Drivers with a flat battery, and workshops that charge and test batteries, need a hand clamp that joins a cable to a battery post. They squeeze it open with one hand, often gloved, set it over the post and let go. It must then stay on by itself and carry starting current for a few seconds. It lives in car boots and engine bays, in heat, frost and acid damp, and gets dropped on bodywork while live.

The clamp is sold without a cable, as a spare and to makers of cable sets. They fit their own cable later, with the tools of an ordinary cable shop. This one is black, for the negative side. It is a cheap product, sold on price beside many others.

| Need | Target or limit |
|---|---|
| Volume | 200,000 a year |
| Posts, taper 1:9 | 13 to 19.5 mm across; standard ones (EN 50342) 17.9 to 19.5 mm |
| Opening at the jaw tips | 25 mm or more |
| Press on a standard post | 50 to 100 N |
| Hand force at full opening | 80 N at most |
| Spread over the handles at rest | 90 mm at most |
| Length | 175 mm at most |
| Mass without cable | 140 g at most |
| Current | 200 A for seconds, at 6 to 24 V |
| Voltage drop, conductor to post | 0.2 V at most |
| Cable | 16 to 25 mm² conductor, jacket up to 11.5 mm |
| Outside that a hand or bodywork can touch | Insulated |
| Surroundings | −20 to 60 °C, acid damp |

# The design

## What the post and the hand ask for

Squeezing must open the jaws, so the levers do not cross: each jaw sits on the side of its own handle, as in a clothes peg. The jaw tips stand 50 mm ahead of the pivot and the handles end 101 mm behind it. The hand bears 75 mm behind the pivot, 1.5 times the arm of the tips, which keeps its force below the one at the tips, within the length limit.

A 25 mm opening at 50 mm needs about 32° of travel, because the front teeth overlap by about 2.3 mm when shut. I give 34°. A post sits 33 to 43 mm from the pivot, so 50 to 100 N on it means a spring torque of roughly 2.1 to 3.3 N·m.

The load cases are 80 N from the hand, 75 mm behind the pivot, and 100 N on each jaw. The post's taper may put all of that on one side wall.

## Choices that shape the clamp

| Choice | Taken | Alternative, and why it loses |
|---|---|---|
| Spring | Torsion coil round the pivot | A compression spring between the handles. The handle is 17.8 mm wide inside its coat and the cable takes 11.5, which leaves 6.3 mm for the spring |
| Levers | Pressed steel, coated | Moulded nylon. It is lighter and insulates by itself, but the spring loads it all its life, and in a hot engine bay it creeps and the grip fades |
| Live jaw | Copper | Plated steel. Over 30 mm of path at 21 mm² it drops 200 × 0.13 × 0.03 / 21 = 37 mV and makes 7 W; copper drops 5 mV and makes 1 W |
| Fixing of the live jaw | Screw and nut | A rivet. The crimp would stay in the lever, with 3.4 mm each side for the crimping tool |

## A spring that leaves room for the cable

The wire is 3.1 mm, wound to 20 mm mean diameter with 4.36 turns. The legs add 0.69 of a turn in effect, so the rate is 206,000 × 3.1⁴ / (3667 × 20 × 5.05) = 51.4 N·mm per degree. Fitted 28° wound up, it gives:

- **Shut:** 28 × 51.4 / 50 = 29 N at the front teeth.
- **On a standard post:** 58 N on the smallest post in the front valley (20° open), 86 N on the largest in the rear one (27°).
- **Fully open:** 62 × 51.4 = 3190 N·mm, or 42 N at the hand.

Bending stress is then 32 × 3190 / (π × 3.1³) = 1090 MPa, against about 1290 allowed. At the same torque, 2.8 mm wire would bear 1480 MPa.

The lower leg bears 48.5 mm behind the pivot and the upper one at 75 mm. The shorter leg presses harder and lifts the coil against the rivet. About 15 mm stays free under the coil for the cable. The lower leg ends in a hook that bridges the cable, with 11.7 mm beneath it. Squeezing winds the coil tighter, but its 16.9 mm bore is far too wide to grip the 4.9 mm rivet.

## Levers that nest, coat included

Both levers are U pressings of 0.7 mm steel, 20 mm wide, with the open sides facing. Just behind the ears, 80 N on a 63 mm arm meets a U about 12 mm deep with a section modulus near 49 mm³. That gives 103 MPa, and the steel yields at 140 or more. A 2.5 mm bead stiffens the back there. Still to be worked out before release is the 100 N on one side wall of a jaw, which also twists the lever ahead of its ears.

The lower ears are set outward by 1.7 mm, so that the upper ears turn between them. The 1.0 mm gap on each side takes two coats of 0.4 mm and 0.2 mm of play. Towards its end each handle narrows to a half pipe 15 mm wide, 12.8 mm inside the coat. Two tabs behind a notch fold over the cable's jacket. On opening, the tabs of the two levers meet and stop the travel.

## Teeth that bite and teeth that stop

Each jaw is a copper channel with four teeth along each side wall and a toothed front wall. Two upper front teeth mesh between three lower ones and form the closing stop. The side teeth stay about 2 to 3.6 mm apart when shut, so they close on any post in the range. They also hold the post clear of the coated lever rims.

The lower jaw runs on into an open crimp, 8.6 mm wide inside, for a strand bundle of about 6.5 mm. Between teeth and crimp it narrows, and low walls through this waist keep about 21 mm² of copper. The upper jaw only presses; no braid joins it to the cable.

## Pieces and how they are made

At 200,000 a year, press tools and cold heading pay for themselves.

| Piece | Material | Process, and what it asks of the shape |
|---|---|---|
| Levers | Steel DC01, 0.7 mm | Blanked, drawn, trimmed, pierced after forming so that the ear holes line up; phosphated; 0.4 mm soft PVC fused on, with holes and seats masked. One thickness, no undercuts |
| Jaws | Copper strip, 1.2 mm | Progressive die; 1 mm inside bends, reliefs beside the front wall |
| Spring | Hard-drawn spring wire | CNC wire forming, stress relief, presetting, zinc. Bends of one wire diameter inside |
| Rivets | Steel C10C | Cold-headed with a hollow tail, zinc |
| Screw M4 × 8, thin M4 nut, M4 washer | Steel | Bought |

The screw has a wafer head 1 mm high, which clears a flat surface when the clamp lies on its lower back. Its tip ends 3.8 mm below the points of the side teeth, clear of the post.

## Assembly against the spring

1. Coat the levers.
2. Lay the lower jaw on its bare seat, push the screw up from below and tighten the nut.
3. Lay the spring in the lower lever.
4. Rivet the upper jaw into the upper lever.
5. Press the upper half down between the lower ears, in a fixture, until the holes line up.
6. Push the pivot rivet through ears and coil, add the washer and roll the tail. A shoulder leaves 0.4 mm of end play, so the joint stays free.

## Check against the brief

| Target | Verdict |
|---|---|
| 200,000 a year | Not shown: the processes suit it, but the hourly rates of coating and of assembly against the spring have to be worked out |
| Posts 13 to 19.5 mm | Met; about 50 N on the smallest |
| Opening 25 mm | Met as drawn: 27 mm. To be tested with the lips called for below, which may take 2 mm at most |
| Press 50 to 100 N | Missed at the low end: 52 to 94 N with the spring's free angle 5° either way, but 1% off the wire's diameter takes 4% off the force, which leaves 49.7 N. The free angle must be held to 4°, for 51 N, and the press then tested |
| Hand force 80 N | Met: 42 N, or about 51 with the strongest spring and the tabs folded on a cable |
| Spread 90 mm | Met as drawn: 89 mm over the very ends, 79 mm where the hand bears. To be measured on pressings: 0.3° more on each handle uses up the last millimetre, and a front wall 0.5 mm higher on one jaw wins it back |
| Length 175 mm | Met: about 156 mm |
| Mass 140 g | Met as drawn: 121 g of metal and about 12 g of PVC make 133 g. To be weighed again with the liners, caps and lips called for below |
| 200 A, 0.2 V | To be tested; the copper takes 5 mV, crimp and contacts the rest |
| Cable | To be tested with the thickest jacket: at nominal sizes it has only 0.2 mm to spare under the spring's bridge, which scatter in the wire forming can use up. The hook must be made higher by that scatter first |
| Insulated outside | Missed: rivets, washer, screw head, spring and the jaws' edges are bare and live |
| −20 to 60 °C, acid damp | To be tested |
| Low price | Not costed |

The spread comes from the 10° that each handle stands out for its travel, and from the depth that the cable needs. The hand grips further in, but the limit holds at the ends too: at 12° they would spread by 89 + 2 × 101 × (sin 12° − sin 10°) = 96 mm. The price is 3 mm of opening.

The mass is why the levers are of 0.7 mm sheet. At 0.9 mm they would bear only 80 MPa, but add 19 g and bring the clamp to 133 + 19 = 152 g. The liners, caps and lips must be weighed against the 7 g left.

The spring has little in reserve. The inside of the coil bears about 13% more than the mean stress above, so a slight set at the full stop has to be tested for. Once the tabs are folded on a cable they no longer stop the handles at 34°. These then meet at about 38°, and the mean stress rises to about 1160 MPa, or 1310 at the inside of the coil. The spring must therefore be preset beyond that angle before it is fitted.

## Bare metal that can short a battery

Dropped live on bodywork, the clamp can spark and burn. Each jaw needs an insulating liner that keeps it and its fastener off the lever, so that pivot and spring go dead, with a cap on the fastener and soft lips over the jaw's edges; the jaws must be narrower to make room for it. Tests must show that the fasteners stay tight on the liner in the heat, and that the lips yield to a post, with 50 N left for the teeth and 25 mm of opening.

Two things have to be worked out first: how the liner wraps each fastener where it passes through the lever, and where the cap on the lower screw finds room, since the bare head clears a flat surface by only about half a millimetre. The model below lacks the liners, caps, lips and narrower jaws, and the clamp must not be released without them.

design.py (build123d, millimetres) builds the pieces and their assembly, and ends with product, the parts list, where each made piece names the folder of its shop programs. Its other words: bodies: what moves as one, the first standing still; joins: how the copies of a body hold; joints: a tree, each at 0 in the pose drawn; stops: copies that meet at the end of a range; springs: their two ends; order: each copy with the way it comes from, and how far; show: about six seconds of the product at work; stands: false if it is held, hung or bolted down; set: formed after fitting; yearly: how many are made in a year; spec: the ratings, loads, sizes and flows of such a product.

FILE: design.py
"""Battery clamp: two pressed steel levers with toothed copper jaws, shut by a torsion spring on the pivot rivet."""

from functools import cache
from itertools import pairwise
from math import asin, atan2, cos, degrees, pi, radians, sin, tan

from build123d import *


# Levers: the origin is the pivot, the handle points to +x and the open side to +z
SHEET = 0.7  # the steel under the coat
COAT = 0.4  # soft PVC on all but the holes and the seats of jaw, heads and washer
PLAY = 0.2  # for the scatter of pressings and coat
COAT_ROOM, EAR_GAP = COAT + PLAY, 2 * COAT + PLAY  # beside one coated face and between two
SEAT_X, SEAT_Z, SEAT_ANGLE = -38.5, -20.5, 7  # hole in the flat that carries the jaw
SEAT = Pos(SEAT_X, 0, SEAT_Z) * Rot(0, -SEAT_ANGLE, 0)
NOSE, NOSE_R = 11, 3  # front wall, ahead of that hole
HALF, CORNER_R = 10, 3.2
TAPER, TAIL_HALF, TAIL_R = (60, 84), 7.5, 7  # the handle narrows to a half pipe for the cable
TAB_X, TAIL_X, TAB_Z, TAB_R, NOTCH_Z = 89.5, 101, -12.5, 2.5, -20  # tabs that fold over its jacket
EAR_Z, EAR_ROOT_Z, EAR_R = 5.8, -8, 7.5
EAR_SET = SHEET + EAR_GAP  # the lower ears stand outside the upper ones
FORM_Z = EAR_Z + 3  # the walls as drawn, before they are trimmed
BEAD_H = 2.5  # stiffens the back over the pivot
WAVE_X, WAVE_PITCH, WAVE_DEPTH, WAVES = 28, 14, 0.5, 3  # finger hollows
GRIP_X = 75  # where the hand bears
STEP = WAVE_PITCH / 4
STATIONS = [k * STEP for k in range(-19, 35)]  # sections of the form, which runs on past both ends
SHUT = 10  # each lever against the plane of the bite; more would spread the handles too far for a hand
OPEN = 2 * (SHUT + degrees(atan2(-TAB_Z - COAT, TAIL_X - TAB_R)))  # until the coated tabs meet
ON_POST = 23  # degrees open on a battery post to EN 50342, 17.9 to 19.5 across

# Along a lever, as (x, size): height of the back, half width, corner radius, height of the bead, share of the ears' set
BACK = [*((x, SEAT_Z + (x - SEAT_X) * tan(radians(SEAT_ANGLE))) for x in (-70, -26)), (-10, -19.3), (12, -21), (27, -24), (82, -27)]
WIDTH = list(zip(TAPER, (HALF, TAIL_HALF)))
CORNER = list(zip(TAPER, (CORNER_R, TAIL_R)))
BEAD = [(-31.5, 0), (-24, BEAD_H), (10, BEAD_H), (26, 0)]
EARS = [(-17.5, 0), (-14, 1), (10.5, 1), (14, 0)]

# The rim of the walls, as (x, z, corner radius)
RIM = [(-52, -15.5, 0), (-32, -11, 100),  # nose
       (-11.5, EAR_ROOT_Z, 7), (-8, EAR_Z, EAR_R), (5.5, EAR_Z, EAR_R), (12, -9, 14),  # ear
       (30, -11.8, 60), (56, -13.5, 15), (61, -12.7, 8), (66, -14, 15), (82.5, -15.5, 1.5),  # handle
       (84.5, NOTCH_Z, TAB_R), (TAB_X, NOTCH_Z, TAB_R), (TAB_X, TAB_Z, TAB_R), (TAIL_X, TAB_Z, TAB_R)]  # notch and tab

# Jaws: the origin is the hole in the underside, the front is at -x
JAW = SEAT * Pos(0, 0, SHEET)
STRIP, BEND_R, RELIEF, PUNCH_R = 1.2, 1, 1, 0.3
FOLD = BEND_R + STRIP
JAW_HALF, NECK_HALF = HALF - SHEET - COAT_ROOM, 6
JAW_FRONT = SHEET + COAT_ROOM - NOSE
TOOTH_PITCH, TOOTH_H, SIDE_TEETH = 5, 2.5, 4
LOWER_SIDE_H, UPPER_SIDE_H = 11.2, 12.2  # the teeth hold a post clear of the levers' coated rims
SIDE_X, SIDE_L = JAW_FRONT + FOLD + RELIEF, 19
SIDE_MID, SIDE_END = SIDE_X + SIDE_L / 2, SIDE_X + SIDE_L
LOWER_FRONT, UPPER_FRONT = (3, 7), (2, NECK_HALF)  # teeth and half width; they mesh in the plane of the bite and stop the levers
PIVOT = JAW.inverse().position
FRONT_H = PIVOT.Z - (PIVOT.X - JAW_FRONT) * tan(radians(SHUT - SEAT_ANGLE)) + TOOTH_H / 2
WING_X, WING_END, WING_HALF, WING_H = 15.5, 24.5, 5.5, 10.5  # open crimp for a conductor of 16 to 25 mm2
WAIST_END, WAIST_R = 16, 3  # the channel narrows from the teeth to the crimp
WAIST_H, NOTCH_R = 3.5, 1.3  # low walls run through it, which carry current and stiffen the crimp
CRIMP = [(SIDE_END, WAIST_H, NOTCH_R), (WING_X, WAIST_H, NOTCH_R), (WING_X, WING_H, PUNCH_R), (WING_END, WING_H, PUNCH_R)]

# Fasteners
SCREW_D, SCREW_L, SCREW_PITCH, SCREW_HOLE = 4, 8, 0.7, 4.5  # the tip stays under the teeth, clear of the post
WAFER_D, WAFER_H, WAFER_RIM = 8, 1, 0.6  # the screw's low head stays clear of a flat face that the clamp lies on
NUT_FLATS, NUT_H = 7, 2  # a thin nut on the floor of the lower jaw, which comes out for crimping
RIVET_D, RIVET_HOLE = 4, 4.2
HEAD_D, HEAD_H, HEAD_RIM, RIM_R, NECK_R = 8.8, 1.4, 0.9, 0.3, 0.2
HOLLOW_D, HOLLOW_DEPTH, ROLL_D, ROLL_H = 3, 0.8, 6.4, 0.7  # a rivet's hollow tail, rolled over
WASHER_D, WASHER_BORE, WASHER_T = 9, 4.3, 0.8
PIVOT_D, PIVOT_HOLE = 4.9, 5  # a close running fit keeps the teeth and the tabs in line
PIVOT_L = 2 * (HALF + EAR_SET + PLAY)  # the shoulder keeps the rivet from pinching the ears

# Spring: the origin is the middle of the coil, +x lies in the plane of the bite
WIRE, WIRE_CHAMFER = 3.1, 0.3
WIRE_R = 1.5 * WIRE
COIL_D, COIL_PITCH, TURNS = 20, 3.2, 4  # mean diameter and whole turns
PRELOAD = 28
COIL_SHIFT, COIL_LIFT = (COIL_D - WIRE - PIVOT_D) / 2, 85  # the shorter lower leg lifts the coil against the rivet, off the cable
LOWER_HEEL, BOW, BOW_R = 48.5, 8, 180  # where the lower leg bears on its handle, and the degrees and radius of its bow
RISER, LEAN, BRIDGE = 13.5, 15, 9  # its hook, corner to corner, reaches over and past a cable of up to 11.5 across
UPPER_HEEL, KINK, TOE, TOE_ANGLE = GRIP_X, 20, 7, 25  # the upper leg kinks to the middle of its handle, bears under the hand and has a turned end
FOOT = 25  # so much of its end lies along the handle's floor

LIE, PIVOT_Z = 2.4, 23.5
LOWER = Pos(0, 0, PIVOT_Z) * Rot(0, -LIE, 0)
BITE = LOWER * Rot(0, -SHUT, 0)
UPPER = BITE * Rot(180, SHUT, 0)
COIL = BITE * Pos(Vector(COIL_SHIFT, 0, 0).rotate(Axis.Y, -COIL_LIFT))
AXLE = LOWER * Rot(90, 0, 0) * Pos(0, 0, -PIVOT_L / 2)


def outline(corners):
    """A face through corners (u, v, radius)."""
    with BuildSketch() as face:
        with BuildLine():
            FilletPolyline([c[:2] for c in corners], radius=[c[2] for c in corners], close=True)
        make_face()
    return face.sketch


def eased(table, x):
    """The size at x on the broken line through table, with its corners eased."""
    def size(at):
        return table[0][1] + sum((q - p) * min(max((at - a) / (b - a), 0), 1) for (a, p), (b, q) in pairwise(table))
    return (size(x - STEP) + 4 * size(x) + size(x + STEP)) / 6


def back(x):
    """The height of a lever's back at x, finger hollows included."""
    wave = min(max((x - WAVE_X) / WAVE_PITCH, 0), WAVES)
    return eased(BACK, x) + WAVE_DEPTH * sin(pi * wave) ** 2


def lever_section(x, ear_set, inset):
    """The filled U across a lever at x, inset from its outside."""
    y, z, r = eased(WIDTH, x) - inset, back(x) + inset, eased(CORNER, x) - inset
    flat, bead, ear = y - r, eased(BEAD, x), y + ear_set * eased(EARS, x)
    flank = 2 / 3 * flat - inset * bead / flat
    knee = (z + r + EAR_ROOT_Z) / 2
    with BuildSketch() as face:
        with BuildLine():
            Bezier((0, z - bead), (flank, z - bead), (flank, z), (flat, z))  # bead
            RadiusArc((flat, z), (y, z + r), -r)  # corner
            Bezier((y, z + r), (y, knee), (ear, knee), (ear, EAR_ROOT_Z))  # wall
            Line((ear, EAR_ROOT_Z), (ear, FORM_Z + inset))  # ear
            mirror(about=Plane.YZ)
            Line((ear, FORM_Z + inset), (-ear, FORM_Z + inset))
        make_face()
    return face.face()


@cache
def lever_form(ear_set, inset):
    """The solid that fills a lever's outside (inset 0) or its inside (inset SHEET)."""
    sections = [Plane.YZ.offset(x) * lever_section(x, ear_set, inset) for x in STATIONS]
    with BuildPart() as form:
        loft(sections)
        split(bisect_by=Plane(SEAT * Plane.YZ.offset(inset - NOSE).location))
        nose = form.faces().sort_by(Axis.X)[0]
        fillet(nose.edges().sort_by(Axis.Z)[:-1], NOSE_R - inset)
    return form.part


def lever(ear_set, hole):
    """A drawn U, trimmed to its rim and pierced for the pivot and for the jaw's fastener."""
    with BuildPart() as part:
        add(lever_form(ear_set, 0))
        add(lever_form(ear_set, SHEET), mode=Mode.SUBTRACT)
        with BuildSketch(Plane.XZ):
            add(outline([*RIM, (TAIL_X, 2 * SEAT_Z, 0), (RIM[0][0], 2 * SEAT_Z, 0)]))
            Circle(PIVOT_HOLE / 2, mode=Mode.SUBTRACT)
        extrude(amount=2 * HALF, both=True, mode=Mode.INTERSECT)
        with Locations(JAW):
            Hole(hole / 2, 2 * SHEET)
    return part.part


def make_lower_lever():
    return lever(EAR_SET, SCREW_HOLE)


def make_upper_lever():
    return lever(0, RIVET_HOLE)


def toothed(middle, high, count, half):
    """The corners of a toothed wall above its bend, which reaches half to each side."""
    places = [min(max(k * TOOTH_PITCH / 2, -half), half) for k in range(-count, count + 1)]
    teeth = [(middle + u, high if k % 2 else high - TOOTH_H, PUNCH_R) for k, u in enumerate(places)]
    return [(middle - half, FOLD, 0), *teeth, (middle + half, FOLD, 0)]


def flange(corners):
    """A wall with its outer face on the XZ plane, and the bend that joins it to a floor at +y."""
    with BuildPart() as part:
        with BuildSketch(Plane.XZ):
            add(outline(corners))
        extrude(amount=STRIP, dir=(0, 1, 0))
        revolve(part.faces().sort_by(Axis.Z)[0], Axis((0, FOLD, FOLD), (1, 0, 0)), 90)
    return part.part


def jaw_front(teeth):
    """The toothed front wall, and the neck that joins it to the channel."""
    with BuildPart() as part:
        with BuildSketch(), Locations((SIDE_X, 0)):
            Rectangle(RELIEF, 2 * NECK_HALF, align=(Align.MAX, Align.CENTER))
        extrude(amount=STRIP)
        add(Pos(JAW_FRONT, 0) * Rot(0, 0, -90) * flange(toothed(0, FRONT_H, *teeth)))
    return part.part


def make_upper_jaw():
    with BuildPart() as part:
        add(Pos(0, -JAW_HALF) * flange(toothed(SIDE_MID, UPPER_SIDE_H, SIDE_TEETH, SIDE_L / 2)))
        mirror(about=Plane.XZ)
        with BuildSketch(), Locations((SIDE_MID, 0)):
            Rectangle(SIDE_L, 2 * (JAW_HALF - FOLD))
        extrude(amount=STRIP)
        add(jaw_front(UPPER_FRONT))
        Hole(RIVET_HOLE / 2)
    return part.part


def jaw_form(inset):
    """The solid that fills the lower jaw's outside (inset 0) or its inside (inset STRIP), and runs on past the crimp."""
    half = [(JAW_FRONT, JAW_HALF, 0), (SIDE_END, JAW_HALF, WAIST_R), (WAIST_END, WING_HALF, WAIST_R - STRIP), (WING_END + 3 * STRIP, WING_HALF, 0)]
    with BuildPart() as form:
        with BuildSketch(Plane.XY.offset(inset)):
            add(outline(half + [(x, -y, r) for x, y, r in reversed(half)]))
            if inset:
                offset(amount=-inset)
        extrude(amount=FRONT_H + STRIP)
        fillet(form.edges().group_by(Axis.Z)[0].sort_by(Axis.X)[:-1], FOLD - inset)
    return form.part


def make_lower_jaw():
    teeth = toothed(SIDE_MID, LOWER_SIDE_H, SIDE_TEETH, SIDE_L / 2)[1:-1]
    with BuildPart() as part:
        add(jaw_form(0))
        add(jaw_form(STRIP), mode=Mode.SUBTRACT)
        with BuildSketch(Plane.XZ):
            add(outline([(SIDE_X, -STRIP, 0), *teeth, *CRIMP, (WING_END, -STRIP, 0)]))
        extrude(amount=HALF, both=True, mode=Mode.INTERSECT)
        add(jaw_front(LOWER_FRONT))
        Hole(SCREW_HOLE / 2)
    return part.part


def headed(head, high, rim, shank, length):
    """Half the section of a domed head, which lies under the origin, and of its shank."""
    with BuildSketch() as face:
        with BuildLine():
            dome = TangentArc((0, -high), (head / 2, -rim), tangent=(1, 0))
            Polyline(dome @ 1, (head / 2, 0), (shank / 2, 0), (shank / 2, length), (0, length), dome @ 0)
        make_face()
        fillet(face.vertices().sort_by_distance(dome @ 1)[0], RIM_R)
        fillet(face.vertices().sort_by_distance((shank / 2, 0))[0], NECK_R)
    return face.sketch


def rivet(shank, shoulder, grip, tail):
    """A semi-tubular rivet with its head under z = 0: rolled over at grip, or as headed if a straight tail is given."""
    with BuildPart() as part:
        with BuildSketch(Plane.XZ):
            add(headed(HEAD_D, HEAD_H, HEAD_RIM, shank, shoulder))
            Rectangle(RIVET_D / 2, grip + tail, align=Align.MIN)
            if not tail:
                with BuildLine():
                    roll = SagittaArc((HOLLOW_D / 2, grip), (ROLL_D / 2, grip), ROLL_H)
                    Line(roll @ 1, roll @ 0)
                make_face()
        revolve()
        with Locations((0, 0, grip + tail)):
            Hole(HOLLOW_D / 2, HOLLOW_DEPTH + tail)
    return part.part


def make_jaw_rivet(tail=0):
    return rivet(RIVET_D, SHEET, SHEET + STRIP, tail)


def make_pivot_rivet(tail=0):
    return rivet(PIVOT_D, PIVOT_L, PIVOT_L + WASHER_T, tail)


def make_pivot_washer():
    with BuildPart() as part:
        with BuildSketch():
            Circle(WASHER_D / 2)
        extrude(amount=WASHER_T)
        Hole(WASHER_BORE / 2)
    return part.part


def make_jaw_screw():
    with BuildPart() as part:
        with BuildSketch(Plane.XZ):
            add(headed(WAFER_D, WAFER_H, WAFER_RIM, SCREW_D, SCREW_L), rotation=180)
        revolve()
        chamfer(part.edges().sort_by(Axis.Z)[0], SCREW_PITCH / 2)
        with BuildSketch(Plane.XZ, Plane.YZ):  # cross recess
            Polygon((SCREW_D / 2, WAFER_H), (-SCREW_D / 2, WAFER_H), (0, -WAFER_H), align=None)
        extrude(amount=SCREW_D / 10, both=True, mode=Mode.SUBTRACT)
    return part.part


def make_jaw_nut():
    with BuildPart() as part:
        with BuildSketch():
            RegularPolygon(NUT_FLATS / 2, 6, major_radius=False)
        extrude(amount=NUT_H)
        Hole(SCREW_D / 2)
    return part.part


def leg(heel_x, side, bow=0, lean=0):
    """Angle at the coil and length of a leg, up to the bend that lies on a handle's floor (side 1 below, -1 above)."""
    heel_r, half = WIRE_R * cos(radians(lean)), radians(bow / 2)
    heel = Vector(heel_x, 0, back(heel_x) + SHEET + WIRE / 2 + heel_r).rotate(Axis.Y, SHUT)
    heel -= Vector(COIL_SHIFT, 0, 0).rotate(Axis.Y, -side * COIL_LIFT)
    skew = asin((COIL_D / 2 - heel_r) * cos(half) / heel.length)
    return degrees(atan2(-heel.Z, heel.X) - skew + half), (heel.length * cos(skew) + (COIL_D / 2 + heel_r) * sin(half)) / cos(half)


LOWER_ANGLE, LOWER_LEG = leg(LOWER_HEEL, 1, BOW, LEAN)
UPPER_ANGLE, UPPER_LEG = leg(UPPER_HEEL, -1)
WRAP = 360 * TURNS + 180 - LOWER_ANGLE - UPPER_ANGLE  # squeezing the handles winds it tighter
COIL_L = COIL_PITCH * WRAP / 360


def spring_path():
    """The wire's centre line, from the end of the hook to the end of the upper leg."""
    lower = Plane(Rot(0, LOWER_ANGLE, 0) * Pos(0, COIL_L / 2, -COIL_D / 2))
    bowed = Plane(lower.location * Pos(LOWER_LEG / 2, 0, 0) * Rot(0, -BOW, 0))
    heel = Vector(LOWER_LEG / 2 + WIRE_R, 0, 0)
    top = heel + Vector(0, 0, RISER).rotate(Axis.X, LEAN)
    hook = [bowed.from_local_coords(p) for p in (top - Vector(0, BRIDGE, 0), top, heel)]
    upper = Plane(Rot(180, UPPER_ANGLE, 0) * Pos(0, COIL_L / 2, -COIL_D / 2))
    kink, corner = Vector(KINK, 0, 0), Vector(UPPER_LEG + WIRE_R * tan(radians(TOE_ANGLE / 2)), -COIL_L / 2, 0)
    toe = Plane(corner, x_dir=corner - kink).from_local_coords(Vector(TOE, 0, 0).rotate(Axis.Y, -TOE_ANGLE))
    coil = Edge.make_helix(COIL_PITCH, COIL_L, COIL_D / 2, lefthand=True)
    with BuildLine() as path:
        FilletPolyline(*hook, bowed.origin, lower.origin, radius=[WIRE_R, WIRE_R, BOW_R])
        add(Plane((0, COIL_L / 2, 0), x_dir=-lower.z_dir, z_dir=(0, -1, 0)) * coil)
        FilletPolyline([upper.from_local_coords(p) for p in ((0, 0, 0), kink, corner, toe)], radius=[BOW_R, WIRE_R])
    return path.wire()


def make_spring():
    path = spring_path()
    with BuildPart() as part:
        with BuildSketch(Plane(path @ 0, x_dir=(0, 0, 1), z_dir=path % 0)):
            Circle(WIRE / 2)
        sweep(path=path)
        chamfer(part.faces().filter_by(GeomType.PLANE).edges(), WIRE_CHAMFER)
    return part.part


if __name__ == "__main__":
    assembly = Compound(children=[
        LOWER * make_lower_lever(),  # Lower lever-1
        LOWER * JAW * make_lower_jaw(),  # Lower jaw-1
        LOWER * SEAT * Rot(180, 0, 0) * make_jaw_screw(),  # Jaw screw-1
        LOWER * JAW * Pos(0, 0, STRIP) * make_jaw_nut(),  # Jaw nut-1
        UPPER * make_upper_lever(),  # Upper lever-1
        UPPER * JAW * make_upper_jaw(),  # Upper jaw-1
        UPPER * SEAT * make_jaw_rivet(),  # Jaw rivet-1
        COIL * make_spring(),  # Spring-1
        AXLE * make_pivot_rivet(),  # Pivot rivet-1
        AXLE * Pos(0, 0, PIVOT_L) * make_pivot_washer(),  # Pivot washer-1
    ])

product = {
    "name": "Battery clamp",
    "yearly": 200000,
    "pieces": {
        "Lower lever": {"folder": "lower_lever", "material": "steel DC01", "finish": "black plastic"},  # both levers are drawn without their PVC
        "Upper lever": {"folder": "upper_lever", "material": "steel DC01", "finish": "black plastic"},
        "Lower jaw": {"folder": "lower_jaw", "material": "copper", "finish": "copper"},
        "Upper jaw": {"folder": "upper_jaw", "material": "copper", "finish": "copper"},
        "Spring": {"folder": "spring", "material": "spring steel", "finish": "zinc steel"},  # hard-drawn wire of grade DH
        "Jaw rivet": {"folder": "jaw_rivet", "material": "cold-heading steel C10C", "finish": "zinc steel", "set": True},
        "Pivot rivet": {"folder": "pivot_rivet", "material": "cold-heading steel C10C", "finish": "zinc steel", "set": True},
        "Jaw screw": {"bought": f"wafer head machine screw M{SCREW_D}x{SCREW_L}", "material": "steel", "finish": "zinc steel",
                      "threads": [{"male": True, "d": SCREW_D, "pitch": SCREW_PITCH, "from": [0, 0, 0], "to": [0, 0, -SCREW_L]}]},
        "Jaw nut": {"bought": f"ISO4035 M{SCREW_D}", "finish": "copper"},  # plated steel
        "Pivot washer": {"bought": f"ISO7089 M{RIVET_D}", "finish": "zinc steel"},
    },
    # The pivot rivet with its washer turns freely in both levers; it counts with the lower one
    "bodies": {"lower": ["Lower lever-1"], "upper": ["Upper lever-1", "Upper jaw-1", "Jaw rivet-1"]},
    "joins": [["Jaw rivet-1", "Upper jaw-1", "stake"], ["Pivot rivet-1", "Pivot washer-1", "stake"]],  # hollow tails, rolled over
    "joints": [{"name": "open", "type": "hinge", "on": "lower", "moves": "upper", "at": [0, 0, PIVOT_Z], "axis": [0, 1, 0], "range": [0, OPEN]}],
    "stops": [{"joint": "open", "at": 0, "between": ["Upper jaw-1", "Lower jaw-1"]},
              {"joint": "open", "at": OPEN, "between": ["Upper lever-1", "Lower lever-1"]}],
    # The legs are not fast at their tips: their heels press on the handles' floors, and the long one's foot turns with its handle
    "springs": [{"copy": "Spring-1", "from": ["lower", (COIL * spring_path()) @ 0],
                 "to": ["upper", (COIL * spring_path()) @ (1 - FOOT / spring_path().length)]}],
    "order": [
        {"put": ["Lower lever-1"]},
        {"put": ["Lower jaw-1"], "from": Plane(LOWER * SEAT).z_dir, "travel": 30},
        {"put": ["Jaw screw-1"], "from": -Plane(LOWER * SEAT).z_dir, "travel": 15},
        {"put": ["Jaw nut-1"], "from": Plane(LOWER * SEAT).z_dir, "travel": 20},
        {"put": ["Spring-1"], "from": [0, 0, 1], "travel": 40},
        {"group": "upper half", "steps": [
            {"put": ["Upper lever-1"]},
            {"put": ["Upper jaw-1"], "from": Plane(UPPER * SEAT).z_dir, "travel": 30},
            {"put": ["Jaw rivet-1"], "from": -Plane(UPPER * SEAT).z_dir, "travel": 15}]},
        {"put": ["@upper half"], "from": Plane(BITE).z_dir, "travel": 40},  # a fixture holds it against the spring until the rivet is in
        {"put": ["Pivot rivet-1"], "from": [0, 1, 0], "travel": 35},
        {"put": ["Pivot washer-1"], "from": [0, -1, 0], "travel": 10},
    ],
    "show": [{"move": {"open": OPEN}, "seconds": 1.5}, {"move": {"open": ON_POST}, "seconds": 1}, {"move": {"open": ON_POST}, "seconds": 1},
             {"move": {"open": OPEN}, "seconds": 1}, {"move": {"open": 0}, "seconds": 1.5}],
    "stands": False,  # it is held in the hand or hangs on a post
    # Loads: the most that such a clamp asks of a hand, and the most that it presses on a post, whose taper may put it all on one wall
    "spec": {"size": [155, 27, 87], "grams": 121, "loads": [
        {"on": "Upper lever-1", "newtons": 80, "way": Plane(UPPER).z_dir, "at": (UPPER * Pos(GRIP_X, 0, back(GRIP_X))).position},
        *({"on": copy, "newtons": 100, "way": -Plane(place * JAW).z_dir, "at": (place * JAW * Pos(SIDE_MID, JAW_HALF - STRIP / 2, high - TOOTH_H)).position}
          for copy, place, high in (("Upper jaw-1", UPPER, UPPER_SIDE_H), ("Lower jaw-1", LOWER, LOWER_SIDE_H)))]},
}
